We sell court equipment from a catalogue to tennis clubs, schools and coaches, and they keep asking for a portable ball machine they can program. I'd like one of our own, about 2,000 a year. It should sell for around $2,000, so parts and assembly need to stay near $600. One coach has to manage it alone: under 23 kg empty, into a car boot packed no bigger than 450 wide, 850 long and 600 high, then rolled to the court. Tipping it onto its wheels with a full load shouldn't take more than a 60 N pull at the grip.

It has to hold 150 ordinary balls (65.4 to 68.6 mm, 58 g, new or worn) and throw one every 2.5 to 10 seconds, from 50 to 125 km/h, with topspin or backspin. From the middle of the baseline it should cover the whole far singles court, from flat drives to lobs at 60 degrees. It runs on 12 V, four hours to a charge, and the player works it by remote from the other end. It's used outdoors on dry days, on hard courts and clay. Clubs do their own repairs, so the battery, a motor or anything that the balls wear out must come out with ordinary hand tools.

We have a general fabrication and assembly shop with some machining. Around us are suppliers for castings, forgings, rubber, springs, turned parts, tube and wire work, extrusions, most kinds of plastic moulding, plating, woodwork, textiles and circuit boards. Use whatever fits the volume.

---

The hardest shot sets the loads. At 125 km/h, or 34.7 m/s, a ball carries 0.058 × 34.7² / 2 = 35 J. A full load is 150 × 0.058 = 8.7 kg, or 85 N. Half a singles court is 4.1 m and the net is 11.9 m away, so the widest spot, just over the net, lies 19° off the centre line. I take ±20° of sweep.

**Throwing**

Compressed air would need a compressor and tank, and gives no control of spin. One wheel against a plate always spins the ball the same way. Two driven wheels, one above the other, give topspin or backspin by their difference in speed.

Each wheel sits straight on its motor's shaft. At 5,400 rpm a tread 145 across at its middle runs at π × 0.145 × 90 = 41 m/s. A 120 mm wheel would reach only 34 m/s, so the wheels are 150 over their edges. Centres 190 apart leave a gap of 45, which squeezes every ball by 20 or more.

Rim and tread weigh about 0.5 kg at a radius of 67 mm, which gives 0.5 × 0.067² = 0.0022 kg m². With the hub's disc one wheel has about 0.0025 and stores about 400 J at full speed. A shot takes 4% of what the pair holds. The price is a slow run-up: 0.0025 × 565 / 0.2 N m = 7 s from rest. A drill that jumps between slow and fast balls must wait for the wheels, so the feeder has to be able to hold a ball back.

The hub is die-cast aluminium with a moulded urethane tread. Twelve dovetails key the tread against the spin and a turned groove keeps it from sliding off.

**Aiming without a twisted cable**

Sweeping only the throwing head would hide the aim from the player. But the ball's path from the feeder would then have to follow two motions, and the exit would have to be far wider. I sweep the whole machine on a low aluminium platform that stays on the court. The battery rides on the swept part, so no wire crosses the sweep joint. The player can see the body turn, and I accept that.

The head is a moulded yoke with one motor above the tilt axis and one the same distance below. They balance at every elevation, and the ball's line crosses the axis, so recoil doesn't turn the yoke. Even 1 kg of unbalance at 100 mm asks only 1 N m.

One gearmotor, 1.2 N m at 20 rpm, serves both aiming axes, which the cost aim favours. Through 18:108 teeth it gives 6.5 N m and 20°/s in elevation, allowing a tenth for losses. Through 18:60 it gives 3.6 N m and 36°/s in sweep. About 27 kg turns on the ring at full load. At an assumed friction of 0.05 and 88 mm radius that takes 1.2 N m, and the rest is left to accelerate it.

Recoil is short. The ball touches the wheels over some 94 mm, so 35 J / 0.094 m = 370 N for about 5 ms. The motors alone weigh 2.2 kg and take up part of that, so I size the frame for a steady 300 N. But 370 N is an average, and the peak that reaches the frame has to be worked out before release. The motors fill one side of the yoke, which puts the ball's line 40 outside its face. The bearing in the yoke then carries about 520 N and the one behind the motors 220 N. Both are moulded bosses on 16 mm acetal sleeves round an M10 bolt, at under 2 MPa. Two folded aluminium plates hold the bolt.

**Getting a lob into the wheels**

Balls drop through the floor of a bowl. A four-pocket wheel turns at up to 8 rpm, so a ball can fall every 60 / 32 = 1.9 s, and magnets under its vanes tell the controller when to pause. The ball rolls down a fixed guide onto a chute on the yoke.

The chute's floor rises rearward at 35°, so at a 60° lob it would tip backward by 25° and the ball would roll away from the wheels. A floor at 70° on the yoke would still fall by 10°, but it would leave only 27 under the top wheel for a ball of 68.6.

So the floor stays at 35° and carries a tongue of 0.3 mm spring strip. At high lobs a fixed ramp in the chassis holds the tongue's tail up while the floor sinks away. I estimate that the track still falls by about 9° at its flattest. Near the lip the tongue stands about 62 from the top tread, less than any ball, so it presses the ball lightly on that wheel, which rolls it into the gap.

**Packing and towing**

An upright hopper would top out above 700. This one lifts off, turns over and nests on the case. The handle folds forward, and that brings the height down from 1,152 to about 524.

The 60 N pull at the grip bends each handle leg with 30 N × 1.08 m = 32 N m at its foot. A 14 × 22 tube with 1.5 walls and rounded corners has a section modulus of about 480 mm³ at its screw holes, so it sees about 67 MPa, easy for 6063-T6, which yields at about 170. On the court the 200 mm wheels hang 4 clear, so they don't drag as the machine sweeps.

A lithium battery would save several kilograms. The mass limit doesn't need that and the cost aim argues against it, so I take a 12 V 18 Ah AGM block and put it just ahead of the axle.

**Making 2,000**

The case is a large closed form with a bowl and wheel arches. Rotomoulding in HDPE keeps its tool cheap, and the openings are routed afterwards. The hopper is one thermoformed sheet. The chassis is moulded in glass-filled polypropylene, because battery pocket, axle beam, ramp and insert bosses come in one shot. The yoke is glass-filled nylon for stiffness. Platform, plates, chute, guide, panel and switch box are 5052 sheet, laser-cut and, but for the flat panel, folded, with no tools to pay for. Motors, turntable ring, battery, switch, stop button, sensors, charger and remote are bought.

Assembly goes upward: platform and ring, chassis with the sweep drive, tilt plates, yoke, throwing wheels, axle, handle legs, battery and handle, then the case with its feeder, the panel and the hopper. The board's leads lie in loops that let the panel come out 200 for plugging. The yoke's wires leave it close to its pivot and run on through a fixed saddle.

**Against the brief**

The model that follows doesn't have the wheel guard asked for below yet. It must be in it before release.

- Mass: met, 20.1 kg against 23, before the guard.
- Packed size: met, about 394 × 754 × 524 against 450 × 850 × 600.
- Tipping pull: not shown yet, and to be tested. With the centre of mass an estimated 0.2 m ahead of the axle, 28.8 × 9.81 × 0.2 / 1.035 = 55 N, with a foot against a wheel, since the wheels roll freely and the machine turns about their axle. A bow 100 shorter would pack about 7 lower, but take 56.5 / 0.935 = 60.4 N, just too much. The guard will add weight in front, so the centre of mass has to be worked out from the parts. If the pull passes 60 N, the bow must be longer.
- 150 balls: the weight is allowed for; the count is to be tested by filling.
- Ball sizes: to be tested at the largest. The drop hole is 76, the feed wheel's pockets 74 and the guide 75 wide; chute and ramp leave 70 and 69.5 under the top wheel, less the tongue's 0.3. But a 68.6 ball that lies against the bowl's wall just touches the spring wire that keeps other balls off the drop hole. The wire must sit higher, on a thicker washer.
- Interval: met at 1.9 s and up, except after large changes of wheel speed or elevation, since the full 60° takes 3 s. May such drills run slower than a ball every 2.5 s?
- Ball speed: 41 m/s at the tread against 34.7. Slip, and the slow end, are to be tested.
- Spin: the wheels have separate speeds; the effect is to be tested.
- Court cover: met in angle, ±20° and 0 to 60°. Landing spots are to be tested.
- Lobs through the tongue: to be tested with new and worn balls.
- Four hours: to be tested. 216 Wh allows 54 W, of which shots at the fastest rate take 14 W, and a lead battery gives less than its rating at this drain. The motors' losses and idling have to be summed against the rest.
- Remote: a bought transmitter and receiver; range to be tested.
- Dry outdoor use: to be tested on clay, since the motors and gears aren't sealed against dust.
- Repairs: met with ordinary tools, but the battery has no hatch. The panel and the charging jack are unplugged and the case, on six screws, lifted first; a throwing motor also needs the pivot bolt out. The tongue is riveted, so a worn one is changed together with its chute, which is screwed on. A worn tread comes off with its hub, on one set screw.
- Cost: not costed; parts and assembly have to be priced against the $600. The shared gearmotor, lead battery, rotomoulded case and folded sheet serve it.

Three weak spots remain. The ball's line is 37 beside the sweep axis, so 300 N twists the sweep gears with 11 N m, above the drive's 7 N m peak. The machine's inertia should take most of so short a blow, but I'll test it, once the blow on the teeth is worked out. Gear friction alone holds the aim; if it slips, the sweep drive needs a brake and a stronger gearbox. And a hand can reach the wheels through the exit slot, so the machine isn't safe to sell yet. The yoke needs a guard that covers the wheels all round the ball's way. At a 60° lob the lower wheel runs only about 5 from the inside of the nose, so the guard and the nose have to be worked out together.

The main switch alone would let the wheels run on. So the case has a latching stop button on its tail, away from the ball's way, which cuts every drive and brakes both wheels. They still need some seconds to stop. An arm can follow the ball's way in even past a guard, so a warning is moulded into the case beside the slot, as a graphic. Whether that is enough stays open until the risks are assessed.

design.py (build123d, millimetres) builds the pieces and their assembly, and ends with product, the parts list, where each made piece names the folder of its shop programs. Its other words: bodies: what moves as one, the first standing still; joins: how the copies of a body hold; joints: a tree, each at 0 in the pose drawn; stops: copies that meet at the end of a range; couples: gears, screws, belts and cables; followers: pushed along until they touch; cables: drawn only; order: each copy with the way it comes from, and how far; show: about six seconds of the product at work; beside: lies by the product; limbs: a latch, tab or flap that bends as part of its piece; carries: the load of its use; yearly: how many are made in a year; spec: the ratings, loads, sizes and flows of such a product; drives: what moves each axis; tools: tool points with their payload; unit: two parts of one bought reducer or screw. Part 1 of 4:

FILE: design.py
"""Portable programmable tennis ball machine, with its hopper nested over the case and its handle raised.

The chassis sweeps on a platform that stays on the court. On it a yoke tilts two throwing wheels; a feed wheel in the
case's top drops the balls through a guide into the yoke's chute, whose tongue leads them to the wheels. The nose points to -y.
"""

import functools
from bisect import bisect
from itertools import accumulate, pairwise
from math import acos, atan2, cos, degrees, pi, radians, sin, sqrt, tan

from build123d import *


LOW = (Align.CENTER, Align.CENTER, Align.MIN)
HIGH = (Align.CENTER, Align.CENTER, Align.MAX)
SIDES = (-1, 1)
DRAFT = 0.7
DAVIT, PLATE, SHEET = 3, 2.5, 1.5             # the three thicknesses of aluminium; each is bent to a radius of one thickness
PILOT, M4_CLEAR, M5_CLEAR = 3.4, 4.5, 5.5     # the pilot is for a 4.2 thread-forming screw
SMALL_INSERT_D = 4.5                          # the hole for an M3 insert
CLINCH = {4: (5.4, 7.9, 2), 6: (8.7, 11, 4)}  # self-clinching nuts: hole, body, height

# ---- Axes
SWEEP_Y, SWEEP_RANGE = 15, 20
PIVOT_Y, PIVOT_Z = -106, 210
ELEVATION, ELEVATION_TOP = 20, 60
THROW_X, THROW_APART = 37, 190                # the ball's line, and the throwing wheels' centres
FEED_Y, FEED_ANGLE = 105, 12
AXLE_Y, AXLE_Z = 204, 104
HANDLE_X, HANDLE_Y, HINGE_Z, FOLD = 116, 325, 460, 86

# ---- Shells. A row is one line round a shell: its stations (y, half width, z) from nose to tail, the length of its nose,
# how full the nose is (2 is an ellipse) and the radius of its tail corners. A band is the rows of one smooth surface,
# and how far its upper edge is rounded.
HOPPER_WALL, HOPPER_BARREL = 2.5, (136, 26)   # the barrel's radius, and the width of its blend
FLOOR_TOP, FLOOR_SLOPE, RAIL_HIGH = 446, 2, 7 # the hopper's sunken floor over the feed axis; it falls to the rear
RIM_NOSE, RIM_TAIL = (-376, 158), (291, 226)  # y, z of the trimmed edge
H_FOOT = ([(-377, 172, 146), (-160, 175, 146), (100, 180, 146), (293, 171, 146)], 212, 2.2, 28)
H_LIP = ([(-374, 169, 180), (-160, 172, 201), (100, 176, 228), (289.5, 168, 247)], 211, 2.2, 26)
H_FLANGE = ([(-351, 156, 184), (-160, 159, 204), (100, 163, 231), (278, 155, 250)], 196, 2.2, 22)
H_STEP = ([(-328, 140, 290), (-200, 144, 304), (-100, 143, 328), (0, 137, 376), (100, 131, 398), (275, 115, 398)], 156, 2.3, 20)
H_BROW = ([(-317, 130, 298), (-200, 135, 312), (-100, 135, 336), (0, 129, 386), (100, 127, 408), (274.5, 112, 408)], 150, 2.3, 20)
H_DOME = ([(-254, 108, 380), (-150, 113, 388), (-50, 117, 404), (50, 118, 426), (274, 107, 428)], 160, 2.1, 18)
H_TOP = ([(-168, 84, 0), (-40, 92, 0), (50, 100, 0), (273, 103, 0)], 135, 1.8, 17)
HOPPER_BANDS = [([H_FOOT, H_LIP], 5), ([H_LIP, H_FLANGE], 5), ([H_FLANGE, H_STEP], 4), ([H_STEP, H_BROW], 4), ([H_BROW, H_DOME, H_TOP], 8)]
OPENING_D = 244
CHANNEL = [(73, 300, 40), (73, -30, 40), (64, -68, 37), (41, -128, 30), (18, -178, 26), (9, -200, 50)]   # the sunken floor's edge and its bank's slope
CHANNEL_END = (264, 12)                       # where the floor rolls over into the tail, and its radius
KNOB_FRONT_Y, KNOB_FRONT_D, COLLAR_HIGH, COLLAR_BANK = -64, 31, 7, 45
KNOB_REAR_Y, KNOB_REAR, KNOB_PLAY = 245, (44, 17), 2
SIGHT_Y, SIGHT_Z, SIGHT_SLOPE, SIGHT_BANK, SIGHT = -233, 391, 46, 30, (134, 42)   # the slot that shows the balls
TRIM_HIGH, TRIM_WALL = 6, 1.5

CASE_WALL, CASE_BARREL, DECK_DROP = 3, (129, 16), 16
C_FOOT = ([(-287, 174, 28), (-150, 174, 28), (80, 172, 28), (276, 161, 28)], 136, 2.6, 30)
C_SKIRT = ([(-285, 171, 84), (-200, 171, 106), (-50, 167, 166), (90, 165, 210), (272.1, 156, 222)], 134, 2.6, 28)
C_LEDGE = ([(-279, 153, 104), (-200, 154, 124), (-50, 152, 183), (90, 149, 227), (271.7, 141, 240)], 132, 2.7, 24)
C_STEP = ([(-274, 141, 205), (-190, 143, 225), (-100, 140, 275), (-20, 128, 345), (60, 121, 372), (269.1, 110, 372)], 128, 2.9, 20)
C_BROW = ([(-266, 133, 214), (-190, 135, 234), (-100, 133, 284), (-20, 121, 354), (60, 117, 382), (268.9, 107, 382)], 124, 2.9, 20)
C_DOME = ([(-216, 120, 328), (-130, 122, 334), (-50, 112, 382), (50, 108, 406), (268.4, 101, 406)], 110, 2.7, 18)
C_TOP = ([(-128, 68, 0), (-40, 80, 0), (50, 90, 0), (268.1, 96, 0)], 92, 2.2, 17)
CASE_BANDS = [([C_FOOT, C_SKIRT], 8), ([C_SKIRT, C_LEDGE], 8), ([C_LEDGE, C_STEP], 4), ([C_STEP, C_BROW], 4), ([C_BROW, C_DOME, C_TOP], 6)]
BOWL_FLOOR, BOWL_R = 360, 110
REAR_PEDESTAL = (136, 31)                     # wide enough to keep the full hopper from rocking
SEAT = (24, 12)                               # each screw's recess: its width, and its top over the screw
DROP_Y, DROP_D = 164, 76
CUT_R = 10                                    # the corners that the router leaves
EXIT_Y, EXIT_Z, EXIT_SLOPE, EXIT = -221, 285, 66, (250, 90)
SCALE_STEP, SCALE_EDGE, TICKS, TICK = 2.5, 3, (6, 12), (1.5, 0.5)                 # the elevation scale: degrees a tick, its distance from the slot, lengths, width and depth
ARCH_X, ARCH_R, AXLE_NOTCH = 137, 106, (30, 116)                                  # wheel arches; the notch's width and top
PANEL_Y, PANEL_Z, PANEL_TILT = 246, 280, 16
WELL, PANEL_OPENING = (168, 156), (136, 102)
WELL_LIP, WELL_SCREWS = (140, 190, 4), [(x * 60, y * 88) for x in SIDES for y in SIDES]   # a two-part mould can't free the panel's well, so it is screwed in
TAIL_CUT, NOTCH_END, NOTCH_DEEP = -220, -275, 60                                  # the tail is cut away, and clears the court by 15 at every tilt on the wheels
NOTCHES = [(-HANDLE_X, (22, -96)), (0, (96, -192)), (HANDLE_X, (22, -96)), (0, (300, TAIL_CUT))]   # x, width and top in the panel's plane
JACK_X, JACK_Z, JACK_D, JACK_SCREWS = 60, 160, 24, [(0, -17), (0, 17)]            # three-pin XLR
STOP_X, STOP_D, STOP_DEEP, STOP_PLATE = -20, 16, 28, (16.3, 40, 1)                # the stop button, level with the jack, and the yellow plate under its head
DEFLECTOR_AT, DEFLECTOR_ANGLE, DEFLECTOR_LONG = (-82, 218), -19, 180
WIRE_D, WIRE_EYE, WIRE_TAIL, WIRE_DOWN = 3, 3.7, 22, 11

# ---- Platform
PLATFORM_TOP, PLATFORM_HALF, PLATFORM_ENDS, PLATFORM_LIP = 22, 115, (-219, 167), 10
FEET = [(s * 96, y) for y in (-145, 148) for s in SIDES]
RING_D, RING_SPLIT, RING_BORE, RING_HIGH = 200, 176, 151, 11
RING_SCREWS_OUT, RING_SCREWS_IN = 94, 81.5
SWEEP_HOME = (-20, 78)
SWEEP_SECTOR_SCREWS = [(-15, 0), (-28, -11), (-28, 11)]
CENTRE_PIN_D, CENTRE_PIN_END, SECTOR_HUB_D = 10, PLATFORM_TOP + 2, 16   # a pin under the chassis runs in the sector's hub, and sets the gears' centres
SWEEP_PEG_R, SWEEP_PEG_ANGLE, SWEEP_PEG_D = 43, 62, 11   # two pegs under the chassis meet the sector's ends just beyond the range

# ---- Line marker: a strip that stands out as a tab on each side
MARKER, MARKER_Y, MARKER_SCREWS = (378, 46, 3), -192, (-85, 85)

# ---- Chassis tray
TRAY_Z, TRAY_FLOOR, TRAY_WALL, TRAY_HIGH = PLATFORM_TOP + RING_HIGH, 3.5, 4, 40
TRAY_HALF, TRAY_REAR_HALF, TRAY_NOSE, TRAY_STEP, TRAY_TAIL = 163, 109.1, -278, 66, 268
FLOOR_Z, BOSS_TOP, TRAY_RIB = TRAY_Z + TRAY_FLOOR, 47.5, 2.8
TAIL_CHAMFER_Y = 250                          # from here the floor rises at 45 degrees, inside the wheels' circle
CASE_EDGE, CASE_SCREW_Z, REAR_SCREW_Z = FLOOR_Z, 54, 72
CASE_SCREWS = [*[((s * 36, TRAY_NOSE, CASE_SCREW_Z), (0, -1)) for s in SIDES], *[((s * TRAY_HALF, 0, CASE_SCREW_Z), (s, 0)) for s in SIDES],
               *[((s * 80, TRAY_TAIL, REAR_SCREW_Z), (0, 1)) for s in SIDES]]
PAD_WIDE, PAD_THICK, CASE_GAP = 20, 5, 0.7    # each screw clamps the case on a pad that stands out by this gap; the case's edge stands on a ledge under it
INSERT_D, INSERT_LONG = 7.5, 3.6
BATTERY, BATTERY_Y = (180, 77, 167), 150.5    # 12 V 18 Ah lead-acid block
POCKET, POCKET_WALL, POCKET_TOP = (183, 82), 3.8, 92
STRAP, STRAP_BAR_Z = (38, 1.2), 76            # one eye goes round a bar of the pocket's front wall, the other round the axle
RAMP_ENDS, RAMP_TOP, RAMP_R, RAMP_WIDE = (36, 109.3), 195, 142, 26   # it curves round the top wheel at the highest lob, turns the falling ball into the chute and carries the tongue's tail
BEAM_WIDE, BRIDGES = 24, [(24, 52), (76, 104)]
TIE_SLOTS = [(x, 78) for x in (-5, 5)]        # for a cable tie, beside the home sensor

# ---- Aiming drives
MODULE, BACKLASH, GEAR_WIDE = 1.5, 0.24, 8
PINION_TEETH, SWEEP_TEETH, TILT_TEETH, GEARING = 18, 60, 108, 300
SWEEP_APART, TILT_APART = (MODULE * (PINION_TEETH + teeth) / 2 for teeth in (SWEEP_TEETH, TILT_TEETH))
MESH_ANGLE = -28                              # of the elevation pinion about the pivot, from the rear upward
GEARBOX, GEARBOX_X = (70, 54, 16), 17
GEARBOX_HOLES = [(x, s * 21) for x in (-12, 46) for s in SIDES]
GEARBOX_PILOT, GEARBOX_DOWELS, DOWEL = (12.6, 8.5), [(GEARBOX_X, s * 21) for s in SIDES], (4, 3)   # the centre plate locates it by the pilot, the chassis by two pegs
FLAT_PEG = 2                                  # the second peg is only this thick along the line between them, so that it takes up the shrinkage
CAN_X, CAN_D, CAN_LONG, ARMATURE_D = 32, 34, 42, 3
OUTPUT_D, OUTPUT_LONG, PINION_HUB, PINION_HUB_D, PIN_D, PIN_Z = 8, 24.5, 7, 16, 3, 13
STANDOFF_LONG, SENSOR_X, SOCKET_TOP = 6, 24, 4.5
DISC_D, DISC_Z, DISC_THICK, DISC_WINDOWS, WINDOW_R, FORK_GAP = 32, 9, 2, 4, 8, 1.2   # the sensor's beam passes the windows; its fork clears each face by the gap
HALL_D, HALL_SEAT, HALL_HEAD = 8, 8.5, 6
CENTRE_X, RIGHT_X, TIE_Y = -33, -120, 54      # inner faces of the davit's plates
FEET_X, FEET_Y = (-24, -109), (-110, -54, 20) # the davit's screws stand where the floor's ribs cross
CENTRE_FEET, RIGHT_FEET, TIE_FEET = [(FEET_X[0], y) for y in FEET_Y], [(FEET_X[1], y) for y in FEET_Y[:2]], [(-92, 68), (-72, 68)]
DAVIT_FEET, DAVIT_BOSS_D, DAVIT_INSERT = CENTRE_FEET + RIGHT_FEET + TIE_FEET, 12.5, (6, 8)
TIE_SCREWS = [(x, z) for x in (-135, -48) for z in (62, 86)]
TIE_PLUGS, PEG_HOLE = [(x, 86) for x in (-98, -82, -66)], 5
SADDLE_Y, SADDLE_Z, SADDLE_LOOP = 30, 187, (22, 55)                               # the clip for the yoke's wires; its loop's ends, off the centre plate
TILT_HOME_R, TILT_HOME_ANGLE, TILT_HOME = 36, -70, 10                             # the elevation at which the sensor meets the magnet
BOLT_CLEAR, SPACER_D, SPACER_WALL, SPACER_FLANGE, END_PLAY = 10.3, 16, 2.8, (24, 2.3), 0.2
BOLT_LONG, BOLT_THREAD = 130, 32              # its lock nut is only snug, 2 N m: 9 MPa in the spacers, and 0.15 of the end play is left

# ---- Yoke and throwing wheels, in the yoke's plane (x to the rear, y up)
YOKE_X, YOKE_WEB, YOKE_RIM, COLLAR_LONG, BOLT_RECESS = -3, 4, 12, 36, 10
YOKE_OUTLINE = [(-46, -141, 45), (18, -141, 45), (190, 2, 20), (208, 48, 15), (168, 128, 25), (-46, 140, 45)]
MOTOR_D, MOTOR_LONG, MOTOR_NOSE, MOTOR_SHAFT, MOTOR_SCREWS, MOTOR_STUDS = 63, 90, 24, 10, 22, 24
MOTOR_GAP = 1.6                               # between each wheel and its motor's nose
MOTOR_TURNS = (0, 180)                        # the two motors are alike, and each one's tabs face the pivot
SECTOR_Z, SECTOR_WEB, SECTOR_SCREWS = -14.5, 3, [(66, angle) for angle in (-24, 2, 28)]
THROWER_D, THROWER_DIP, THROWER_WIDE, HUB_D, HUB_LONG, SET_SCREW_Z, MAGNET_R = 150, 2.5, 56, 134, 68, 62, 50
HUB_RIM, DOVETAILS, DOVETAIL, HUB_GROOVE = 6.5, 12, (10, 13, 2.5), (16, 5, 2)     # the tread's keys: each dovetail's mouth, root and depth; the groove's place, width and depth
BALANCE_D, BALANCE_R, BALANCE_ANGLES = 2.5, 56, (160, 200)                        # drilled against the set screw's weight
CHUTE_LIP, CHUTE_SLOPE, CHUTE_LONG, CHUTE_WIDE = (57, -39), 35, 172, 2 * (THROW_X - YOKE_X)   # one flat floor, under the tongue
CHUTE_SLOT, CHUTE_SCREWS = (49, 30), (20, 85, 150)                                # the ramp rises through the slot in its tail
CHUTE_LEAN = 4                                # its cheek leans out, so that a falling ball meets its face and not its edge
TONGUE_LONG, TONGUE_THICK, TONGUE_BEND_R, TONGUE_RISE = 180, 0.3, 1.2, 9          # its nose stands this high over the chute's lip
TONGUE_NOSE, TONGUE_NECK, TONGUE_BLADE = (14, 70), (70, 26), (60, 36)             # where nose and neck end, and their widths; the blade's width at each end
TONGUE_LEG, TONGUE_KNEE, TONGUE_FOOT, TONGUE_RIVET = 18, 16, (49.5, 16), 4        # each leg's width and first bend; where its foot begins, and its length
POINTER_X, POINTER_SOCKET, POINTER_HOOK, POINTER_TIP = -35, (6, 20), 9, -124

# ---- Feeder
VANE_R, VANE_TOP, VANE_SLOT, FEED_HUB_D, FEED_DISC, POCKET_R, POCKET_D = 106, 91, (69, 63, 76), 41, 22, 69, 74
FEED_PIN_Z, FEED_PIN_LONG = 6, 24             # the cross pin that turns the feed wheel
FEED_EARS, FEED_TURN = [(34, s * 35) for s in SIDES] + [(-4, s * 24) for s in SIDES], 200
GUIDE_LIP, GUIDE_SLOPE, GUIDE_LONG, GUIDE_WIDE, GUIDE_APRON = (127, 280), 12, 71, 75, 55   # its lip lies over the chute's tail at every elevation
INDEX_R, INDEX_ANGLE, INDEX_Z = 95, 143, 7.5  # a magnet under each vane tells a sensor in the bowl's floor that the next ball is about to drop
GUIDE_SCREWS = [(-12, 171), (-12, 190), (86, 132)]

# ---- Controls
PANEL, PANEL_SCREWS = (160, 138), [(x * 72, y * 60) for x in SIDES for y in SIDES]
LCD_Y, LCD_WINDOW, LCD_POSTS, LCD_DEEP = 26, (64, 17), [(x * 37.5, y * 15.5) for x in SIDES for y in SIDES], 8
BOARD, BOARD_POSTS, BOARD_DEEP = (128, 92, 1.6), [(x * 59, y * 41) for x in SIDES for y in SIDES] + [(0, 0)], 22
RIBBON_SLOT = (-26, 48.5)
SOCKETS = {"battery": (19, -31), "top wheel": (-2, -40), "bottom wheel": (40, -40), "charge": (58, -28), "feed": (-50, -29), "elevation": (-50, -11),
           "sweep": (-50, 7), "yoke": (-47, 28), "chassis": (-38, 39), "feeder": (-16, 39), "keypad": (26, 40), "display": (45, 38), "radio": (46, 12), "stop": (-30, -38)}
SWITCH_BOX, SWITCH_BOX_Y, SWITCH_X, BREAKER_X = (96, 44, 36), 262, 22, -24
SWITCH_HOLE, BREAKER_HOLE = (28, 22), 11
BOX_FEET, FUSE_AT = [(s * 61, 243) for s in SIDES], (-3, 246, BOSS_TOP + SWITCH_BOX[1])
# Every lead to the board lies in a loop, so that the panel comes 200 out for plugging: centre and radius, first and last height.
HARNESS_LOOP, FEEDER_LOOP, BATTERY_LOOP = ((-62, 138), 42, (216, 240)), ((-52, 146), 32, (280, 264)), ((48, 163), 30, (211, 225))
HARNESS_R = 7.4

# ---- Handle and transport wheels
TUBE, TUBE_WALL, TUBE_R = (14, 22), 1.5, 3
HANDLE_TOP, HANDLE_R, BOW_START = 1139, 52, 17
GRIP_LONG, GRIP = 133, (26, 32)
LEG_START, LEG_Z, LEG_KNEES, LEG_R, LEG_OVER, LEG_SCREWS = 70, 60, (215, 240), 70, 9, (84, 152)   # y of the lower knee, z of the upper
LEG_WINDOW = 10.5                             # the screws' heads pass the outer wall and clamp the inner one
HINGE_DEEP, HINGE_ENDS, HINGE_WALL, HINGE_RIVETS, LOCK_DROP, LOCK_D = 34, (-50, 55), 2.4, (27, 45), 38, 8
RIVET_GRIP = TUBE[0] + 0.4 + 2 * HINGE_WALL
LOCK_ARM, LOCK_OUT, LOCK_PRESS, LOCK_BEVEL, LOCK_CORE = 24, 11, 12, 50, 3.4
WHEEL_D, WHEEL_WIDE, WHEEL_X, RIM_D, TREAD_BLOCKS = 200, 42, 163, 186, 60
AXLE_D, AXLE_LONG, AXLE_SHOULDER, WHEEL_BOSS = 15, 394, 180.3, (-21, 17)
AXLE_LAND, AXLE_RELIEF = 1.2, (8, 2.65)       # the land centres the washer on the shoulder
AXLE_SPACER_D, AXLE_SPACER_BORE, AXLE_SPACER_FLANGE = 21, 15.5, (28, 3)

# ---- What lies beside it
REMOTE_AT, REMOTE = (-399, -78, 13), (60, 82, 16)
CHARGER_AT, CHARGER = (-309, -16, 4), (54, 168, 38)
MAINS_PLUG_AT, CHARGE_PLUG_AT = (-273, -122, 0), (-256, -118, 28)

# ---- Fasteners
PAN_HEADS = {2.5: (5, 2.1), 3: (5.6, 2.4), 4: (8, 3.1), 5: (9.5, 3.7), 4.2: (8, 3.5)}
LOCK_NUTS = {4: (7, 3.2, 5), 10: (16, 8.4, 11.4)}
WASHER, WIDE_WASHER, CASE_WASHER, MAGNET, FOOT_D, LUG = (10.5, 20, 2), (4.3, 12, 1), (5.3, 15, 1.2), (6, 3), 26, 0.6


def facing(origin, z_dir, x_dir=None):
    return Location(Plane(origin, x_dir=x_dir, z_dir=z_dir))


def polar(r, angle):
    return r * cos(radians(angle)), r * sin(radians(angle))


def rounded(corners):
    """A face with corners (x, y, radius)."""
    with BuildSketch() as outline:
        Polygon(*[c[:2] for c in corners], align=None)
        for x, y, r in corners:
            if r:
                fillet(outline.vertices().sort_by_distance((x, y, 0))[0], r)
    return outline.sketch


def turned(profile, mode=Mode.ADD):
    """Revolves the corners (r, z) about the z axis of the piece being built."""
    revolve(Face(Wire.make_polygon([(r, 0, z) for r, z in profile])), Axis.Z, mode=mode)


def post(d, z0, z1, draft=DRAFT, mode=Mode.ADD):
    """A round boss or cored hole, d across at z0, that narrows toward z1."""
    with Locations(Pos(0, 0, z0) * Rot(0 if z1 > z0 else 180, 0, 0)):
        if draft:
            Cone(d / 2, d / 2 - abs(z1 - z0) * tan(radians(draft)), abs(z1 - z0), align=LOW, mode=mode)
        else:
            Cylinder(d / 2, abs(z1 - z0), align=LOW, mode=mode)


def rod(d, z0, z1):
    post(d, z0, z1, 0)


def bore(d, z0, z1):
    post(d, z0, z1, 0, Mode.SUBTRACT)


def block(x0, x1, y0, y1, z0, z1, draft=0, mode=Mode.ADD):
    """A block or rib that has these sizes at z0, and narrows toward z1."""
    foot = Face.make_rect(abs(x1 - x0), abs(y1 - y0), Plane(((x0 + x1) / 2, (y0 + y1) / 2, z0), x_dir=(1, 0, 0), z_dir=(0, 0, z1 - z0)))
    add(extrude(foot, abs(z1 - z0), taper=draft, mode=Mode.PRIVATE), mode=mode)


def fold(plane, a, b, angle, thick, radius=None):
    """Adds a bend along the edge a to b of a sheet that lies on plane, to its right. Gives the plane of the flange: x along the edge, y outward."""
    a, b = plane.from_local_coords(a), plane.from_local_coords(b)
    along, up, radius = (b - a).normalized(), plane.z_dir, radius or thick
    hinge = Axis(a + up * (thick + radius if angle > 0 else -radius), along if angle > 0 else -along)
    revolve(Face(Wire.make_polygon([a, b, b + up * thick, a + up * thick])), hinge, abs(angle))
    turn = Axis((0, 0, 0), hinge.direction)
    return Plane(hinge.position + (a - hinge.position).rotate(turn, abs(angle)), x_dir=along, z_dir=up.rotate(turn, abs(angle)))


def flange(plane, a, b, angle, thick, wide, r=2):
    """A bend and a plain flange with rounded corners."""
    side, long = fold(plane, a, b, angle, thick), (Vector(b) - Vector(a)).length
    extrude(side * rounded([(0, 0, 0), (long, 0, 0), (long, wide, r), (0, wide, r)]), thick, side.z_dir)
    return side


def pierce(d, points, way, deep=12):
    """Holes through the wall at each point, along way."""
    with Locations(*[facing(p, way) for p in points]):
        Cylinder(d / 2, deep, mode=Mode.SUBTRACT)


def gear_teeth(teeth, angles):
    """The edges of involute teeth at these angles, anticlockwise, root to root."""
    pitch = MODULE * teeth / 2
    base, root, tip = pitch * cos(radians(20)), pitch - 1.25 * MODULE, pitch + MODULE
    involute = lambda r: tan(acos(min(base / r, 1))) - acos(min(base / r, 1))
    half = lambda r: degrees((pi / 2 - BACKLASH / 2 / MODULE) / teeth + involute(pitch) - involute(r))
    radii = [max(base, root) + (tip - max(base, root)) * share for share in (0, 0.2, 0.55, 1)]
    edges = []
    for angle in angles:
        rise, fall = ([Vector(polar(r, angle + s * half(r))) for r in radii] for s in SIDES)
        feet = [Vector(polar(root, angle + s * half(root))) for s in SIDES]
        edges += [Edge.make_line(edges[-1] @ 1, feet[0])] if edges else []
        edges += [Edge.make_line(feet[0], rise[0])] if base > root else []
        edges += [Edge.make_spline(rise), Edge.make_line(rise[-1], fall[-1]), Edge.make_spline(fall[::-1])]
        edges += [Edge.make_line(fall[0], feet[1])] if base > root else []
    return edges


def closed(edges, *corners):
    """A face inside these edges and straight lines from their end, by the corners, to their start."""
    return Face(Wire([*edges, *(Edge.make_line(a, b) for a, b in pairwise([edges[-1] @ 1, *corners, edges[0] @ 0]))]))


def deck(above=0):
    """The plane of the hopper's floor, or one parallel to it."""
    slope = radians(FLOOR_SLOPE)
    return Plane((0, FEED_Y, FLOOR_TOP), x_dir=(1, 0, 0), z_dir=(0, sin(slope), cos(slope))).offset(above)


def level(plane, y):
    """The height at y of a plane that slopes along y."""
    return plane.origin.Z - (y - plane.origin.Y) * plane.z_dir.Y / plane.z_dir.Z


def eased(stations, y):
    """Half width and height at y, on curves through the stations that never overshoot them."""
    rates = [[(v - u) / (b[0] - a[0]) for u, v in zip(a, b)] for a, b in pairwise(stations)]
    slopes = [rates[0], *([2 * p * q / (p + q) if p * q > 0 else 0 for p, q in zip(a, b)] for a, b in pairwise(rates)), rates[-1]]
    k = min(max(bisect([s[0] for s in stations], y) - 1, 0), len(rates) - 1)
    h = stations[k + 1][0] - stations[k][0]
    t = (y - stations[k][0]) / h
    return [(1 + 2 * t) * (1 - t) ** 2 * a + t * (1 - t) ** 2 * h * p + t * t * (3 - 2 * t) * b + t * t * (t - 1) * h * q
            for a, b, p, q in zip(stations[k], stations[k + 1], slopes[k], slopes[k + 1])][1:]


def row_points(row, top):
    """The right half of a row, nose to tail. A row without heights lies in the plane top."""
    stations, nose, full, corner = row
    front, back, waist = stations[0][0], stations[-1][0], (-10, 226)
    plan = []                                 # y, share of the half width, inset
    for a in (k * pi / 24 for k in range(12)):
        r = (sin(a) ** full + cos(a) ** full) ** (-1 / full)
        plan.append((front + nose * (1 - r * cos(a)), r * sin(a), 0))
    plan += [(front + nose + (waist[0] - front - nose) * k / 4, 1, 0) for k in range(4)]
    plan += [(waist[0] + (waist[1] - waist[0]) * k / 15, 1, 0) for k in range(16)]
    plan += [(back - corner * (1 - sin(a)), 1, corner * (1 - cos(a))) for a in (k * pi / 8 for k in range(5))]
    plan += [(back, share, corner * share) for share in (0.88, 0.68, 0.38, 0)]
    return [Vector(eased(stations, y)[0] * share - inset, y, eased(stations, y)[1] or level(top, y)) for y, share, inset in plan]


def heading(line, k):
    return (line[k + 1] - line[k - 1]).normalized() if 0 < k < len(line) - 1 else Vector(1 if k == 0 else -1, 0, 0)


def all_round(line, run):
    """A closed wire through the right half of a line and its mirror image."""
    return Wire([Edge.make_spline([(s * p.X, p.Y, p.Z) for p in line], [(s, 0, 0), (-s, 0, 0)], parameters=run, scale=False) for s in SIDES])


def sewn(faces):
    solid = Solid(Shell(faces))
    return solid if solid.volume > 0 else Solid(solid.wrapped.Complemented())


def skin(bands, top, barrel, wall=0):
    """A shell's body, lofted band by band and blended into the barrel round the feed wheel; with wall, the room inside it."""
    def surface(rows):
        lines = [row_points(row, top) for row in rows]

        def point(k, t):
            a, b = lines[0][k], lines[-1][k]
            p = a + (b - a) * t
            if len(lines) == 3:
                m = lines[1][k]
                at = (m - a).length / ((m - a).length + (b - m).length)
                p += (m - a - (b - a) * at) * (t * (1 - t) / (at * (1 - at)))
            reach = sqrt(max((barrel[0] + (top.origin.Z - p.Z) * tan(radians(2))) ** 2 - (p.Y - FEED_Y) ** 2, 0))
            blend = max(barrel[1] - abs(p.X - reach), 0) ** 2 / (4 * barrel[1]) if reach else 0
            return Vector(max(p.X, reach) + blend, p.Y, p.Z)
        return point, [(b - a).length for a, b in zip(lines[0], lines[-1])]

    surfaces = [surface(rows) for rows, _ in bands]
    columns = range(len(surfaces[0][1]))
    patches = []                              # each a list of rings; a ring is its points and their ways up the surface
    for n, (point, spans) in enumerate(surfaces):
        below, above, count = bands[n - 1][1] if n else 0, bands[n][1], 7 if max(spans) > 40 and n else 2
        shares = [[(below + (spans[k] - below - above) * j / (count - 1)) / spans[k] for k in columns] for j in range(count)]
        patches.append([([point(k, t[k]) for k in columns], [point(k, t[k] + 0.002) - point(k, t[k] - 0.002) for k in columns]) for t in shares])
        start, edge = patches[-1][-1][0], [point(k, 1) for k in columns]
        if n + 1 < len(surfaces):
            end = [surfaces[n + 1][0](k, above / surfaces[n + 1][1][k]) for k in columns]
        else:
            end = [edge[k] + top.z_dir.cross(heading(edge, k)) * above for k in columns]
        patches.append([([a * (1 - t) ** 2 + b * (2 * t * (1 - t)) + c * (t * t) for a, b, c in zip(start, edge, end)],
                         [(b - a) * (1 - t) + (c - b) * t for a, b, c in zip(start, edge, end)]) for t in (0, 0.5, 1)])
    steps = [sum((patch[0][0][k + 1] - patch[0][0][k]).length for patch in patches) / len(patches) for k in columns[:-1]]
    run = [0, *accumulate(steps)]

    def wire(ring, flat=False):
        points, ways = ring
        normals = [heading(points, k).cross(ways[k]).normalized() for k in columns]
        return all_round([p - Vector(n.X, n.Y, 0 if flat else n.Z) * wall for p, n in zip(points, normals)], run)

    wires = [[wire(patches[0][0], flat=True)]]
    for patch in patches:
        wires.append([wires[-1][-1], *map(wire, patch[1:])])
    faces = [face for band in wires[1:] for face in Shell.make_loft(band).faces()]
    return sewn([Face(wires[0][0]), *faces, Face(wires[-1][-1])])


def rims(body, edges):
    """The sharp outside ones of these edges, but for those of a shell's bottom."""
    def sharp(edge):
        normals = [face.normal_at(edge @ 0.5) for face in body.faces() if any(edge.is_same(e) for e in face.edges())]
        a, b = normals[0], normals[-1]
        return a.get_angle(b) > 8 and not body.is_inside(edge @ 0.5 + (a - b).normalized() * 0.3)
    return [edge for edge in edges if (edge @ 0.5).Z > CASE_EDGE and sharp(edge)]


def sloping(x, y, z, slope):
    """A plane that rises to the rear; its x runs up the slope."""
    return Plane((x, y, z), x_dir=(0, *polar(1, slope)), z_dir=(0, *polar(1, slope + 90)))


SIGHT_PLANE = sloping(0, SIGHT_Y, SIGHT_Z, SIGHT_SLOPE)
EXIT_PLANE = sloping(THROW_X, EXIT_Y, EXIT_Z, EXIT_SLOPE)
RIM_PLANE = Plane((0, *RIM_NOSE), x_dir=(1, 0, 0), z_dir=(0, RIM_NOSE[1] - RIM_TAIL[1], RIM_TAIL[0] - RIM_NOSE[0]))
PANEL_PLANE = Plane((0, PANEL_Y, PANEL_Z), x_dir=(-1, 0, 0), z_dir=(0, *polar(1, PANEL_TILT)))
TAIL_EDGE = Plane(PANEL_PLANE.from_local_coords((0, TAIL_CUT)), z_dir=PANEL_PLANE.y_dir)
TAIL_CHAMFER = sloping(0, TAIL_CHAMFER_Y, TRAY_Z, 45)
INDEX_AT = Pos(0, FEED_Y, BOWL_FLOOR - CASE_WALL) * Rot(0, 0, INDEX_ANGLE) * Pos(INDEX_R, 0) * Rot(0, 0, 180)
TAIL_FOOT, TAIL_TOP = (Vector(0, row[0][-1][0], row[0][-1][2]) for row in (C_FOOT, C_SKIRT))
JACK_PLANE = Plane(TAIL_FOOT + (TAIL_TOP - TAIL_FOOT) * ((JACK_Z - TAIL_FOOT.Z) / (TAIL_TOP - TAIL_FOOT).Z) + (JACK_X, 0, 0),
                   x_dir=(-1, 0, 0), z_dir=(TAIL_TOP - TAIL_FOOT).cross(Vector(1, 0, 0)))
STOP_PLANE = Plane(JACK_PLANE.location * Pos(JACK_X - STOP_X, 0))
DEFLECTOR_PLANE = Plane(deck(-DECK_DROP).location * Pos(DEFLECTOR_AT[0], DEFLECTOR_AT[1] - FEED_Y) * Rot(0, 0, DEFLECTOR_ANGLE))
FEED_MOTOR_AT = Pos(0, FEED_Y, BOWL_FLOOR - CASE_WALL) * Rot(0, 0, FEED_TURN)
BOWL_SCREWS = [tuple((FEED_MOTOR_AT * Pos(ear)).position)[:2] for ear in FEED_EARS] + GUIDE_SCREWS


def wall_seat(at, way):
    """The tray's outer face at a case screw; y is up the wall."""
    out = Vector(*way, tan(radians(DRAFT)))
    return Plane(Vector(at) - Vector(way) * ((at[2] - TRAY_Z) * tan(radians(DRAFT))), x_dir=(-way[1], way[0], 0), z_dir=out)


CASE_SEATS = [wall_seat(*screw).offset(CASE_GAP) for screw in CASE_SCREWS]
WELL_SEATS = [Plane(Axis(PANEL_PLANE.from_local_coords(at), PANEL_PLANE.z_dir).intersect(JACK_PLANE), JACK_PLANE.x_dir, JACK_PLANE.z_dir) for at in WELL_SCREWS]
# Drilled holes of the case: where, which way is out, and the drill.
CASE_HOLES = [*[(seat.offset(CASE_WALL), 6) for seat in CASE_SEATS],
              *[(Plane((x, y, BOWL_FLOOR)), M4_CLEAR) for x, y in BOWL_SCREWS], (Plane((0, FEED_Y, BOWL_FLOOR)), 12), (Plane(INDEX_AT).offset(CASE_WALL), HALL_D),
              *[(seat, 3.4) for seat in WELL_SEATS],
              (DEFLECTOR_PLANE, 6), (Plane(DEFLECTOR_PLANE.location * Pos(WIRE_TAIL, WIRE_EYE)), WIRE_D + 1.2),
              (JACK_PLANE, JACK_D), (STOP_PLANE, STOP_PLATE[0]), *[(Plane(JACK_PLANE.location * Pos(at)), SMALL_INSERT_D) for at in JACK_SCREWS]]


def channel_outline(above, wall):
    """The channel's banks at this height over its floor."""
    edge = [(x + wall * tan(radians(bank / 2)) + above / tan(radians(bank)), y - FEED_Y) for x, y, bank in CHANNEL]
    with BuildSketch() as outline:
        with BuildLine():
            for s in SIDES:
                Line(*[(s * x, y) for x, y in edge[:2]])
                Spline(*[(s * x, y) for x, y in edge[1:]], tangents=[(0, -1), (-s * 0.5, -0.87)])
            for x, y in (edge[0], edge[-1]):
                Line((-x, y), (x, y))
        make_face()
    return deck(above - wall) * outline.sketch.face()


@functools.cache
def hopper_body(wall=0):
    """The hopper as formed, before it is trimmed; with wall, the tool that it is drawn over."""
    end, r = CHANNEL_END
    with BuildPart() as channel:
        loft([channel_outline(above, wall) for above in (-RAIL_HIGH, 2 * RAIL_HIGH)])
        with BuildSketch(Plane(deck(-wall).origin, x_dir=deck().y_dir, z_dir=(1, 0, 0))):
            tail = end - FEED_Y + r - wall
            add(rounded([(-400, 0, 0), (-400, -20, 0), (tail, -20, 0), (tail, 0, r - wall)]))
        extrude(amount=150, both=True, mode=Mode.SUBTRACT)
    with BuildPart() as body:
        add(skin(HOPPER_BANDS, deck(RAIL_HIGH), HOPPER_BARREL, wall))
        add(channel.part, mode=Mode.SUBTRACT)
        if not wall:                          # the sheet wraps round the tool's edge
            fillet(rims(body.part, body.edges(Select.LAST)), HOPPER_WALL)
        with Locations(deck(-wall).location * Pos(0, KNOB_FRONT_Y - FEED_Y)):
            post(KNOB_FRONT_D + 20 - 2 * wall * tan(radians(COLLAR_BANK / 2)), 0, COLLAR_HIGH, 90 - COLLAR_BANK)
        with BuildSketch(SIGHT_PLANE.offset(-wall)):
            SlotOverall(*[size + 4 + 2 * wall * tan(radians(SIGHT_BANK / 2)) for size in SIGHT])
        extrude(amount=20, taper=SIGHT_BANK - 90, mode=Mode.SUBTRACT)
    return body.part


def hopper_openings():
    """The floor's opening and the holes for the two knobs, seen from above."""
    with BuildSketch() as openings:
        with Locations((0, FEED_Y)):
            Circle(OPENING_D / 2)
        with Locations((0, KNOB_FRONT_Y)):
            Circle((KNOB_FRONT_D + KNOB_PLAY) / 2)
        with Locations((0, KNOB_REAR_Y)):
            SlotOverall(*[size + KNOB_PLAY for size in KNOB_REAR])
    return openings.sketch


def make_hopper():
    with BuildPart() as hopper:
        add(hopper_body())
        add(hopper_body(HOPPER_WALL), mode=Mode.SUBTRACT)
        split(bisect_by=RIM_PLANE)
        extrude(Pos(0, 0, FLOOR_TOP) * hopper_openings(), 20, both=True, mode=Mode.SUBTRACT)
        with BuildSketch(SIGHT_PLANE):
            SlotOverall(*SIGHT)
        extrude(amount=10, both=True, mode=Mode.SUBTRACT)
    return hopper.part


def rim_points(inset, above):
    """The right half of a line along the hopper's skirt, above its trimmed edge."""
    plane, line = RIM_PLANE.offset(above), []
    for a, b in zip(row_points(H_FOOT, None), row_points(H_LIP, None)):
        line.append(a + (b - a) * ((plane.origin - a).dot(plane.z_dir) / (b - a).dot(plane.z_dir)))
    return [p + plane.z_dir.cross(heading(line, k)) * inset for k, p in enumerate(line)]


def make_edge_trim():
    """A rubber U profile with a steel core, pushed onto the hopper's rim."""
    section = [(-TRIM_WALL, -TRIM_WALL), (-TRIM_WALL, TRIM_HIGH), (0, TRIM_HIGH), (0, 0), (HOPPER_WALL, 0), (HOPPER_WALL, TRIM_HIGH),
               (HOPPER_WALL + TRIM_WALL, TRIM_HIGH), (HOPPER_WALL + TRIM_WALL, -TRIM_WALL)]
    run = [0, *accumulate((b - a).length for a, b in pairwise(rim_points(0, 0)))]
    lines = [all_round(rim_points(*corner), run) for corner in section]
    with BuildPart() as trim:
        add(sewn([face for pair in pairwise([*lines, lines[0]]) for face in Shell.make_loft(pair).faces()]))
    return trim.part


def hollow_in(plane, wide, high, r, wall):
    """What a recess with a flat floor on plane and rounded edges takes from the case; with wall, from the room inside it."""
    with BuildPart() as cutter:
        with Locations(plane.offset(-wall)):
            Box(wide + 2 * wall, high + 2 * wall, 90, align=LOW)
        fillet(cutter.edges(), r + wall)
    return cutter.part


def case_hollows(wall=0):
    """The wheel arches and the seats of the six screws."""
    hollows = [hollow_in(Plane(seat.offset(CASE_WALL).location * Pos(0, SEAT[1] - 42)), SEAT[0], 84, 3, wall) for seat in CASE_SEATS]
    for s in SIDES:
        with BuildPart() as arch:
            with BuildSketch(Plane((s * (ARCH_X - wall), AXLE_Y, AXLE_Z - 80), x_dir=(0, 0, 1), z_dir=(s, 0, 0))):
                SlotCenterToCenter(160, 2 * (ARCH_R + wall))
            extrude(amount=70)
            fillet(arch.edges(), 4 + wall)
        hollows.append(arch.part)
    return hollows


@functools.cache
def case_body(wall=0):
    """The case as moulded, shut all round; with wall, the room inside it."""
    top, shoulder = deck(-DECK_DROP - wall), deck(-HOPPER_WALL - wall)
    fill = 0.65 * wall                        # the melt rounds the corner behind each sharp edge
    on = lambda plane, edges: [e for e in edges if all(abs(plane.to_local_coords(e @ t).Z) < 0.01 for t in (0, 0.3, 0.6))]
    with BuildPart() as body:
        add(skin(CASE_BANDS, deck(-DECK_DROP), CASE_BARREL, wall))
        with BuildSketch(Plane.XZ.offset(-FEED_Y)):
            add(rounded([(0, BOWL_FLOOR - wall, 0), (BOWL_R + wall, BOWL_FLOOR - wall, 6 + wall), (BOWL_R + wall + 3, BOWL_FLOOR + 90, 0), (0, BOWL_FLOOR + 90, 0)]))
        revolve(axis=Axis((0, FEED_Y, 0), (0, 0, 1)), mode=Mode.SUBTRACT)
        fillet(on(top, body.edges().filter_by(GeomType.ELLIPSE)), 6 - wall)
        # Each knob is a pedestal that carries the hopper, and a pin that enters its floor.
        for y, pedestal, pin, high, r in ((KNOB_FRONT_Y, (60, 60), (KNOB_FRONT_D,) * 2, 5, 6), (KNOB_REAR_Y, REAR_PEDESTAL, KNOB_REAR, 13, 7)):
            for plane, (wide, deep), rise, edge in ((top, pedestal, DECK_DROP - HOPPER_WALL, fill), (shoulder, pin, high + HOPPER_WALL, r - wall)):
                with BuildSketch(plane):
                    with Locations((0, y - FEED_Y)):
                        SlotOverall(wide - 2 * wall, deep - 2 * wall)
                extrude(amount=rise, taper=3)
                new = body.edges(Select.LAST)
                if edge:
                    fillet(on(plane.offset(rise), new), edge)
                fillet([e for e in on(plane, body.edges()) if any((e @ 0.5 - n @ 0.5).length < 0.01 for n in new)], 0.9 + wall)
        add(case_hollows(wall), mode=Mode.SUBTRACT)
        if fill:
            fillet(rims(body.part, body.edges(Select.LAST)), fill)
    return body.part


def rear_notches():
    """The slots for the handle's legs, the notch at the switch box and the cut under the tail, in the panel's plane."""
    with BuildSketch() as notches:
        for x, (wide, top) in NOTCHES:
            with Locations((x, top)):
                RectangleRounded(wide, top - NOTCH_END, CUT_R, align=(Align.CENTER, Align.MAX))
    return notches.sketch


def scale_ticks():
    """The elevation scale, level with the pointer's tip: each tick's middle, on its floor, and its length; in the exit slot's plane."""
    for k in range(round(ELEVATION_TOP / SCALE_STEP) + 1):
        along = EXIT_PLANE.to_local_coords(upright(0).from_local_coords(polar(POINTER_TIP, -k * SCALE_STEP))).X
        near, long = EXIT[1] / 2 + SCALE_EDGE, TICKS[k % 4 == 0]
        rays = [Axis(EXIT_PLANE.from_local_coords((along, y, 60)), -EXIT_PLANE.z_dir) for y in (near, near + long)]
        skin_at = min(EXIT_PLANE.to_local_coords(case_body().find_intersection_points(ray)[0][0]).Z for ray in rays)
        yield Vector(round(along, 1), near + long / 2, round(skin_at - TICK[1], 1)), long


def scale_grooves():
    with BuildPart() as grooves:
        for at, long in scale_ticks():
            with BuildSketch(EXIT_PLANE.location * Pos(at)):
                SlotOverall(long, TICK[0], rotation=90)
            extrude(amount=5)
    return grooves.part


def make_case():
    with BuildPart() as case:
        add(case_body())
        add(case_body(CASE_WALL), mode=Mode.SUBTRACT)
        split(bisect_by=Plane.XY.offset(CASE_EDGE))
        with BuildSketch(EXIT_PLANE):
            SlotOverall(*EXIT)
        extrude(amount=45, both=True, mode=Mode.SUBTRACT)
        add(scale_grooves(), mode=Mode.SUBTRACT)
        with Locations((THROW_X, DROP_Y, BOWL_FLOOR)):
            bore(DROP_D, -6, 6)
        with BuildSketch(PANEL_PLANE):
            RectangleRounded(*WELL, CUT_R)
        extrude(amount=60, mode=Mode.SUBTRACT)
        extrude(PANEL_PLANE * rear_notches(), NOTCH_DEEP, both=True, mode=Mode.SUBTRACT)
        for s in SIDES:
            block(s * (ARCH_X - 8), s * (ARCH_X + 5), AXLE_Y - AXLE_NOTCH[0] / 2, AXLE_Y + AXLE_NOTCH[0] / 2, 0, AXLE_NOTCH[1], mode=Mode.SUBTRACT)
        add([Solid.make_cylinder(d / 2, 8, plane.offset(-6)) for plane, d in CASE_HOLES], mode=Mode.SUBTRACT)
    return case.part


WELL_RIM = Plane(PANEL_PLANE.location.inverse() * JACK_PLANE.offset(-CASE_WALL).location)     # the inside of the case's tail, in the panel's frame
WELL_PILOTS = [PANEL_PLANE.to_local_coords(seat.offset(-CASE_WALL).origin) for seat in WELL_SEATS]


def well_room(wall=0):
    with BuildPart() as room:
        with BuildSketch(Plane.XY.offset(-wall)):
            RectangleRounded(WELL[0] + 2 * wall, WELL[1] + 2 * wall, CUT_R + wall)
        extrude(amount=60, taper=-1)
        fillet(room.edges().group_by(Axis.Z)[0], 2 + wall)
    return room.part


def make_panel_well(drilled=True):
    """z = 0 is its floor, on which the panel lies."""
    with BuildPart() as well:
        with BuildSketch(Plane.XY.offset(-12)):
            RectangleRounded(*WELL_LIP[:2], 6)
        extrude(amount=70, taper=-1)
        split(bisect_by=WELL_RIM.offset(-WELL_LIP[2]))
        add(well_room(CASE_WALL))
        split(bisect_by=WELL_RIM, keep=Keep.BOTTOM)
        add(well_room(), mode=Mode.SUBTRACT)
        with BuildSketch():
            RectangleRounded(*PANEL_OPENING, 6)
            with Locations(*PANEL_SCREWS):
                Circle(3)
        extrude(amount=-CASE_WALL, mode=Mode.SUBTRACT)
        if drilled:
            pierce(SMALL_INSERT_D, WELL_PILOTS, WELL_RIM.z_dir)
    return well.part


def ring_screws(r):
    return [(x, y + SWEEP_Y) for x, y in (polar(r, 45 + 90 * k) for k in range(4))]


def make_platform():
    front, rear = PLATFORM_ENDS
    start = MARKER_Y + MARKER[1] / 2 + 4      # the side lips begin behind the marker
    with BuildPart() as platform:
        with BuildSketch():
            add(rounded([(-PLATFORM_HALF, front, 0), (PLATFORM_HALF, front, 0), (PLATFORM_HALF, rear, 0), (-PLATFORM_HALF, rear, 0)]))
            for d, holes in ((CLINCH[6][0], [*FEET, SWEEP_HOME]), (M5_CLEAR, ring_screws(RING_SCREWS_OUT)),
                             (CLINCH[4][0], [(x, MARKER_Y) for x in MARKER_SCREWS] + [(x, y + SWEEP_Y) for x, y in SWEEP_SECTOR_SCREWS])):
                with Locations(*holes):
                    Circle(d / 2, mode=Mode.SUBTRACT)
        extrude(amount=PLATE)
        for a, b in (((PLATFORM_HALF - 3, front), (3 - PLATFORM_HALF, front)), ((-PLATFORM_HALF, start), (-PLATFORM_HALF, rear - 3)),
                     ((3 - PLATFORM_HALF, rear), (PLATFORM_HALF - 3, rear)), ((PLATFORM_HALF, rear - 3), (PLATFORM_HALF, start))):
            flange(Plane.XY, a, b, -90, PLATE, PLATFORM_LIP)
    return platform.part


def make_line_marker():
    with BuildPart() as marker:
        with BuildSketch():
            RectangleRounded(*MARKER[:2], 3)
            with Locations(*[(x, 0) for x in MARKER_SCREWS]):
                Circle(M4_CLEAR / 2, mode=Mode.SUBTRACT)
        extrude(amount=MARKER[2])
    return marker.part


SWEEP_MOTOR_AT = facing((-SWEEP_APART, SWEEP_Y, BOSS_TOP), (0, 0, -1), (-1, 0, 0))

SWEEP_MOTOR_SCREWS = [tuple((SWEEP_MOTOR_AT * Pos(hole)).position)[:2] for hole in GEARBOX_HOLES]
SWEEP_MOTOR_PEGS = [tuple((SWEEP_MOTOR_AT * Pos(hole)).position)[:2] for hole in GEARBOX_DOWELS]
SWEEP_PEGS = [(x, y + SWEEP_Y) for x, y in (polar(SWEEP_PEG_R, 180 + s * SWEEP_PEG_ANGLE) for s in SIDES)]
SWEEP_PEG_END = PLATFORM_TOP + SECTOR_WEB + 0.5
LEG_HOLES = [(s, y) for s in SIDES for y in LEG_SCREWS]
POCKET_FRONT, STRAP_NOTCH = BATTERY_Y - POCKET[1] / 2, (STRAP[0] / 2 + 1, AXLE_Z - AXLE_D / 2 - 4)     # the notch's half width and floor


def tray_outline(inset=0):
    half = [(TRAY_HALF - inset, TRAY_NOSE + inset, 120 - inset), (TRAY_HALF - inset, TRAY_STEP - inset, 12 - inset),
            (TRAY_REAR_HALF - inset, TRAY_STEP - inset, 2 + inset), (TRAY_REAR_HALF - inset, TRAY_TAIL - inset, 14 - inset)]
    return rounded(half + [(-x, y, r) for x, y, r in reversed(half)])


def beam_core():
    """The hollow under the axle beam, which rises into the bridges over the axle."""
    half, ends = BEAM_WIDE / 2 - 3, TRAY_REAR_HALF - TRAY_WALL
    with BuildPart() as core:
        block(-ends, ends, AXLE_Y - half, AXLE_Y + half, TRAY_Z, AXLE_Z, DRAFT)
        with Locations(facing((0, AXLE_Y, AXLE_Z), (1, 0, 0))):
            for a, b in pairwise([-TRAY_REAR_HALF, *sorted(s * x for s in SIDES for bridge in BRIDGES for x in bridge), TRAY_REAR_HALF]):
                if tuple(sorted((abs(a), abs(b)))) in BRIDGES:
                    rod(AXLE_D + 0.3, a, b)
                else:
                    bore(AXLE_D + 6, a, b)
        block(-STRAP_NOTCH[0] - 3, STRAP_NOTCH[0] + 3, AXLE_Y - BEAM_WIDE, AXLE_Y + BEAM_WIDE, STRAP_NOTCH[1] - 3, AXLE_Z, -DRAFT, Mode.SUBTRACT)
    return core.part


def ball_ramp(wall=0):
    """With wall, the hollow under it."""
    with BuildPart() as ramp:
        block(THROW_X - RAMP_WIDE / 2 + wall, THROW_X + RAMP_WIDE / 2 - wall, RAMP_ENDS[0] + wall, RAMP_ENDS[1] - wall, TRAY_Z, RAMP_TOP - 3 * wall, 1)
        with Locations(upright(THROW_X).location * Rot(0, 0, -ELEVATION_TOP) * Pos(0, THROW_APART / 2)):
            bore(2 * (RAMP_R + wall), -RAMP_WIDE, RAMP_WIDE)
    return ramp.part


def strap_window():
    """The opening under the strap's bar, which a core forms through the floor."""
    with BuildPart() as window:
        block(-STRAP_NOTCH[0] - 1, STRAP_NOTCH[0] + 1, POCKET_FRONT - POCKET_WALL - 0.4, POCKET_FRONT + 0.4, TRAY_Z, STRAP_BAR_Z, DRAFT)
    return window.part


def case_pad(at, way):
    """The pad round a case screw's insert, and the ledge under it; at the tail, where the case's edge is high, the ledge is two ribs."""
    slope, half, tail = tan(radians(DRAFT)), PAD_WIDE / 2, at[2] == REAR_SCREW_Z
    with BuildPart() as pad:
        with Locations(facing((*at[:2], 0), (0, 0, 1), way)):
            for a, b in [(s * (half - 1), s * (half - 1 - TRAY_RIB)) for s in SIDES] if tail else [(-half, half)]:
                block(0, CASE_GAP + CASE_WALL + 0.5, a, b, TRAY_Z, at[2], DRAFT)
            split(bisect_by=TAIL_EDGE if tail else Plane.XY.offset(CASE_EDGE), keep=Keep.BOTTOM)
            block(CASE_GAP - PAD_THICK - 2 * (at[2] - TRAY_Z) * slope, CASE_GAP, -half, half, TRAY_Z, at[2] + half, DRAFT)
    return pad.part


def make_chassis(drilled=True):
    beam, wall, rib, peg_d = AXLE_Y - BEAM_WIDE / 2, TRAY_HALF - 2, TRAY_RIB / 2, DOWEL[0] - 0.05
    with BuildPart(mode=Mode.PRIVATE) as room:
        extrude(Pos(0, 0, FLOOR_Z) * tray_outline(TRAY_WALL), TRAY_HIGH, taper=-DRAFT)
        split(bisect_by=TAIL_CHAMFER.offset(TRAY_FLOOR))
    with BuildPart() as tray:
        extrude(Pos(0, 0, TRAY_Z) * tray_outline(), TRAY_HIGH, taper=DRAFT)
        add(room.part, mode=Mode.SUBTRACT)
        add([case_pad(*screw) for screw in CASE_SCREWS])
        split(bisect_by=TAIL_CHAMFER)
        block(-SWITCH_BOX[0] / 2 - 2, SWITCH_BOX[0] / 2 + 2, TRAY_TAIL - 10, TRAY_TAIL + 2, BOSS_TOP + 1, TRAY_Z + TRAY_HIGH + 1, -2, Mode.SUBTRACT)
        # Battery pocket, with the axle beam as its rear wall.
        block(-POCKET[0] / 2 - POCKET_WALL, POCKET[0] / 2 + POCKET_WALL, POCKET_FRONT - POCKET_WALL, beam + 2, FLOOR_Z, POCKET_TOP, DRAFT)
        block(-POCKET[0] / 2, POCKET[0] / 2, POCKET_FRONT, beam + 5, FLOOR_Z, AXLE_Z, -DRAFT, Mode.SUBTRACT)
        block(-TRAY_REAR_HALF, TRAY_REAR_HALF, beam, beam + BEAM_WIDE, TRAY_Z, AXLE_Z, DRAFT)
        with Locations(facing((0, AXLE_Y, AXLE_Z), (1, 0, 0))):
            for s in SIDES:
                for a, b in BRIDGES:
                    rod(AXLE_D + 7, s * a, s * b)
        add([beam_core(), strap_window()], mode=Mode.SUBTRACT)
        block(-STRAP_NOTCH[0], STRAP_NOTCH[0], beam - 1, beam + BEAM_WIDE + 1, STRAP_NOTCH[1], AXLE_Z, -DRAFT, Mode.SUBTRACT)
        with Locations(facing((0, AXLE_Y, AXLE_Z), (1, 0, 0))):
            bore(AXLE_D + 0.3, -TRAY_REAR_HALF, TRAY_REAR_HALF)
        add(ball_ramp())
        add(ball_ramp(3), mode=Mode.SUBTRACT)
        # Floor ribs. Those under the davit lead the recoil to the turntable's screws and the tray's walls.
        for x0, x1, y in (*[(88, wall, y) for y in (-160, -90, -20)], (-wall, FEET_X[0], -160), (-wall, 0, FEET_Y[0]), (-wall, 88, FEET_Y[1]), (-wall, TIE_FEET[0][0], FEET_Y[2] + 4)):
            block(x0, x1, y - rib, y + rib, FLOOR_Z, BOSS_TOP - 1, DRAFT)
        for x, y0, y1 in ((88, TRAY_NOSE + 11, POCKET_FRONT - 2), (FEET_X[0], -162, 45), (FEET_X[1], -162, TRAY_STEP - 2)):
            block(x - rib, x + rib, y0, y1, FLOOR_Z, BOSS_TOP - 0.5, DRAFT)
        with Locations(*DAVIT_FEET):
            post(DAVIT_BOSS_D, FLOOR_Z, BOSS_TOP, 1)
            bore(DAVIT_INSERT[0], FLOOR_Z, BOSS_TOP)
        with Locations(*BOX_FEET, *SWEEP_MOTOR_SCREWS):
            post(9.5, FLOOR_Z, BOSS_TOP, 1)
            bore(PILOT, TRAY_Z + 2.4, BOSS_TOP)
        with Locations(*SWEEP_MOTOR_PEGS):
            post(DOWEL[0] + 2, FLOOR_Z, BOSS_TOP, 1)
        with Locations(SWEEP_MOTOR_PEGS[0]):
            post(peg_d, BOSS_TOP, BOSS_TOP + DOWEL[1], 2)
        with BuildSketch(Plane.XY.offset(BOSS_TOP)):
            with Locations(SWEEP_MOTOR_PEGS[1]):
                SlotOverall(peg_d, FLAT_PEG)
        extrude(amount=DOWEL[1], taper=2)
        with Locations(SWEEP_HOME):
            post(HALL_D + 6, FLOOR_Z, TRAY_Z + HALL_SEAT, 1)
            bore(HALL_D, TRAY_Z, BOSS_TOP)
        with Locations(*TIE_SLOTS):
            block(-2, 2, -4, 4, FLOOR_Z, TRAY_Z, 1.5, Mode.SUBTRACT)
        with Locations(*SWEEP_PEGS):
            post(SWEEP_PEG_D, TRAY_Z, SWEEP_PEG_END, 1)
            post(SWEEP_PEG_D - 7, FLOOR_Z, SWEEP_PEG_END + TRAY_FLOOR, 1, Mode.SUBTRACT)
        with Locations((0, SWEEP_Y)):
            post(CENTRE_PIN_D, TRAY_Z, CENTRE_PIN_END, 0.5)
            chamfer(tray.edges().sort_by(Axis.Z)[0], 0.8)
            post(CENTRE_PIN_D - 6, FLOOR_Z, CENTRE_PIN_END + TRAY_FLOOR, 1, Mode.SUBTRACT)
        with Locations(*ring_screws(RING_SCREWS_IN)):     # wide, so that the pin alone centres the chassis
            post(6.4, FLOOR_Z, TRAY_Z, 1.5, Mode.SUBTRACT)
        with Locations((-SWEEP_APART, SWEEP_Y)):
            post(33, FLOOR_Z, TRAY_Z, 1.5, Mode.SUBTRACT)
        if drilled:
            for at, way in CHASSIS_HOLES:
                pierce(INSERT_D, [at + way * 2.5], way, 9)
    return tray.part


# The drilled holes for the brass inserts: where each flange lies, and which way is out.
CHASSIS_HOLES = [*[(seat.offset(-PAD_THICK - 0.15).origin, seat.z_dir) for seat in CASE_SEATS],
                 *[(Vector(s * (TRAY_REAR_HALF - INSERT_LONG - 0.1), y, LEG_Z), Vector(s, 0, 0)) for s, y in LEG_HOLES]]


def upright(x):
    """A plane along the machine, with its origin on the pivot's line; x points to the rear, y up."""
    return Plane((x, PIVOT_Y, PIVOT_Z), x_dir=(0, 1, 0), z_dir=(1, 0, 0))


TILT_MOTOR_AT = upright(CENTRE_X - DAVIT - STANDOFF_LONG).location * Rot(0, 0, MESH_ANGLE) * Pos(TILT_APART, 0)
DAVIT_FOOT, DAVIT_BACK = BOSS_TOP + 2 * DAVIT - PIVOT_Z, TIE_Y - 2 * DAVIT - PIVOT_Y      # where the bends begin


def own(place, x, y, z):
    """A point of the machine in the frame of a placed piece."""
    return Plane(place).to_local_coords(Vector(x, y, z))


def make_centre_plate():
    """The yoke's collars meet its front edge and its top flange just beyond the range of elevation. Its toe reaches under the bottom motor."""
    place, gearbox = upright(CENTRE_X - DAVIT).location, Rot(0, 0, MESH_ANGLE) * Pos(TILT_APART, 0)
    head, shoulder, toe = (14, 18), (DAVIT_BACK, -16), (FEET_Y[0] - PIVOT_Y - 12, DAVIT_FOOT + 18)
    with BuildPart() as plate:
        with BuildSketch():
            add(rounded([(toe[0], DAVIT_FOOT, 0), (DAVIT_BACK, DAVIT_FOOT, 0), (*shoulder, 0), (*head, 20), (-22, head[1], 14), (-22, -42, 14), (42, -56, 12),
                         (42, toe[1], 16), (*toe, 8)]))
            Circle(BOLT_CLEAR / 2, mode=Mode.SUBTRACT)
            with Locations(polar(TILT_HOME_R, TILT_HOME_ANGLE)):
                Circle(CLINCH[6][0] / 2, mode=Mode.SUBTRACT)
            with Locations((SADDLE_Y - PIVOT_Y, SADDLE_Z - PIVOT_Z)):
                Circle(PEG_HOLE / 2, mode=Mode.SUBTRACT)
            with Locations(gearbox):
                Circle(GEARBOX_PILOT[0] / 2 + 0.05, mode=Mode.SUBTRACT)
                with Locations(*GEARBOX_HOLES):
                    Circle(CLINCH[4][0] / 2, mode=Mode.SUBTRACT)
        extrude(amount=DAVIT)
        slope = (Vector(shoulder) - Vector(head)).normalized()
        flange(Plane.XY, Vector(head) + slope * 12, Vector(shoulder) - slope * 3, -90, DAVIT, 12)
        flange(Plane.XY, (136, DAVIT_FOOT), (toe[0] + 2, DAVIT_FOOT), 90, DAVIT, 13)
        flange(Plane.XY, (DAVIT_BACK, -60), (DAVIT_BACK, DAVIT_FOOT + 1), -90, DAVIT, 17)
        pierce(M5_CLEAR, [own(place, x, y, BOSS_TOP) for x, y in CENTRE_FEET], (0, 1, 0))
        pierce(CLINCH[4][0], [own(place, x, TIE_Y, z) for x, z in TIE_SCREWS[2:]], (1, 0, 0))
    return plate.part
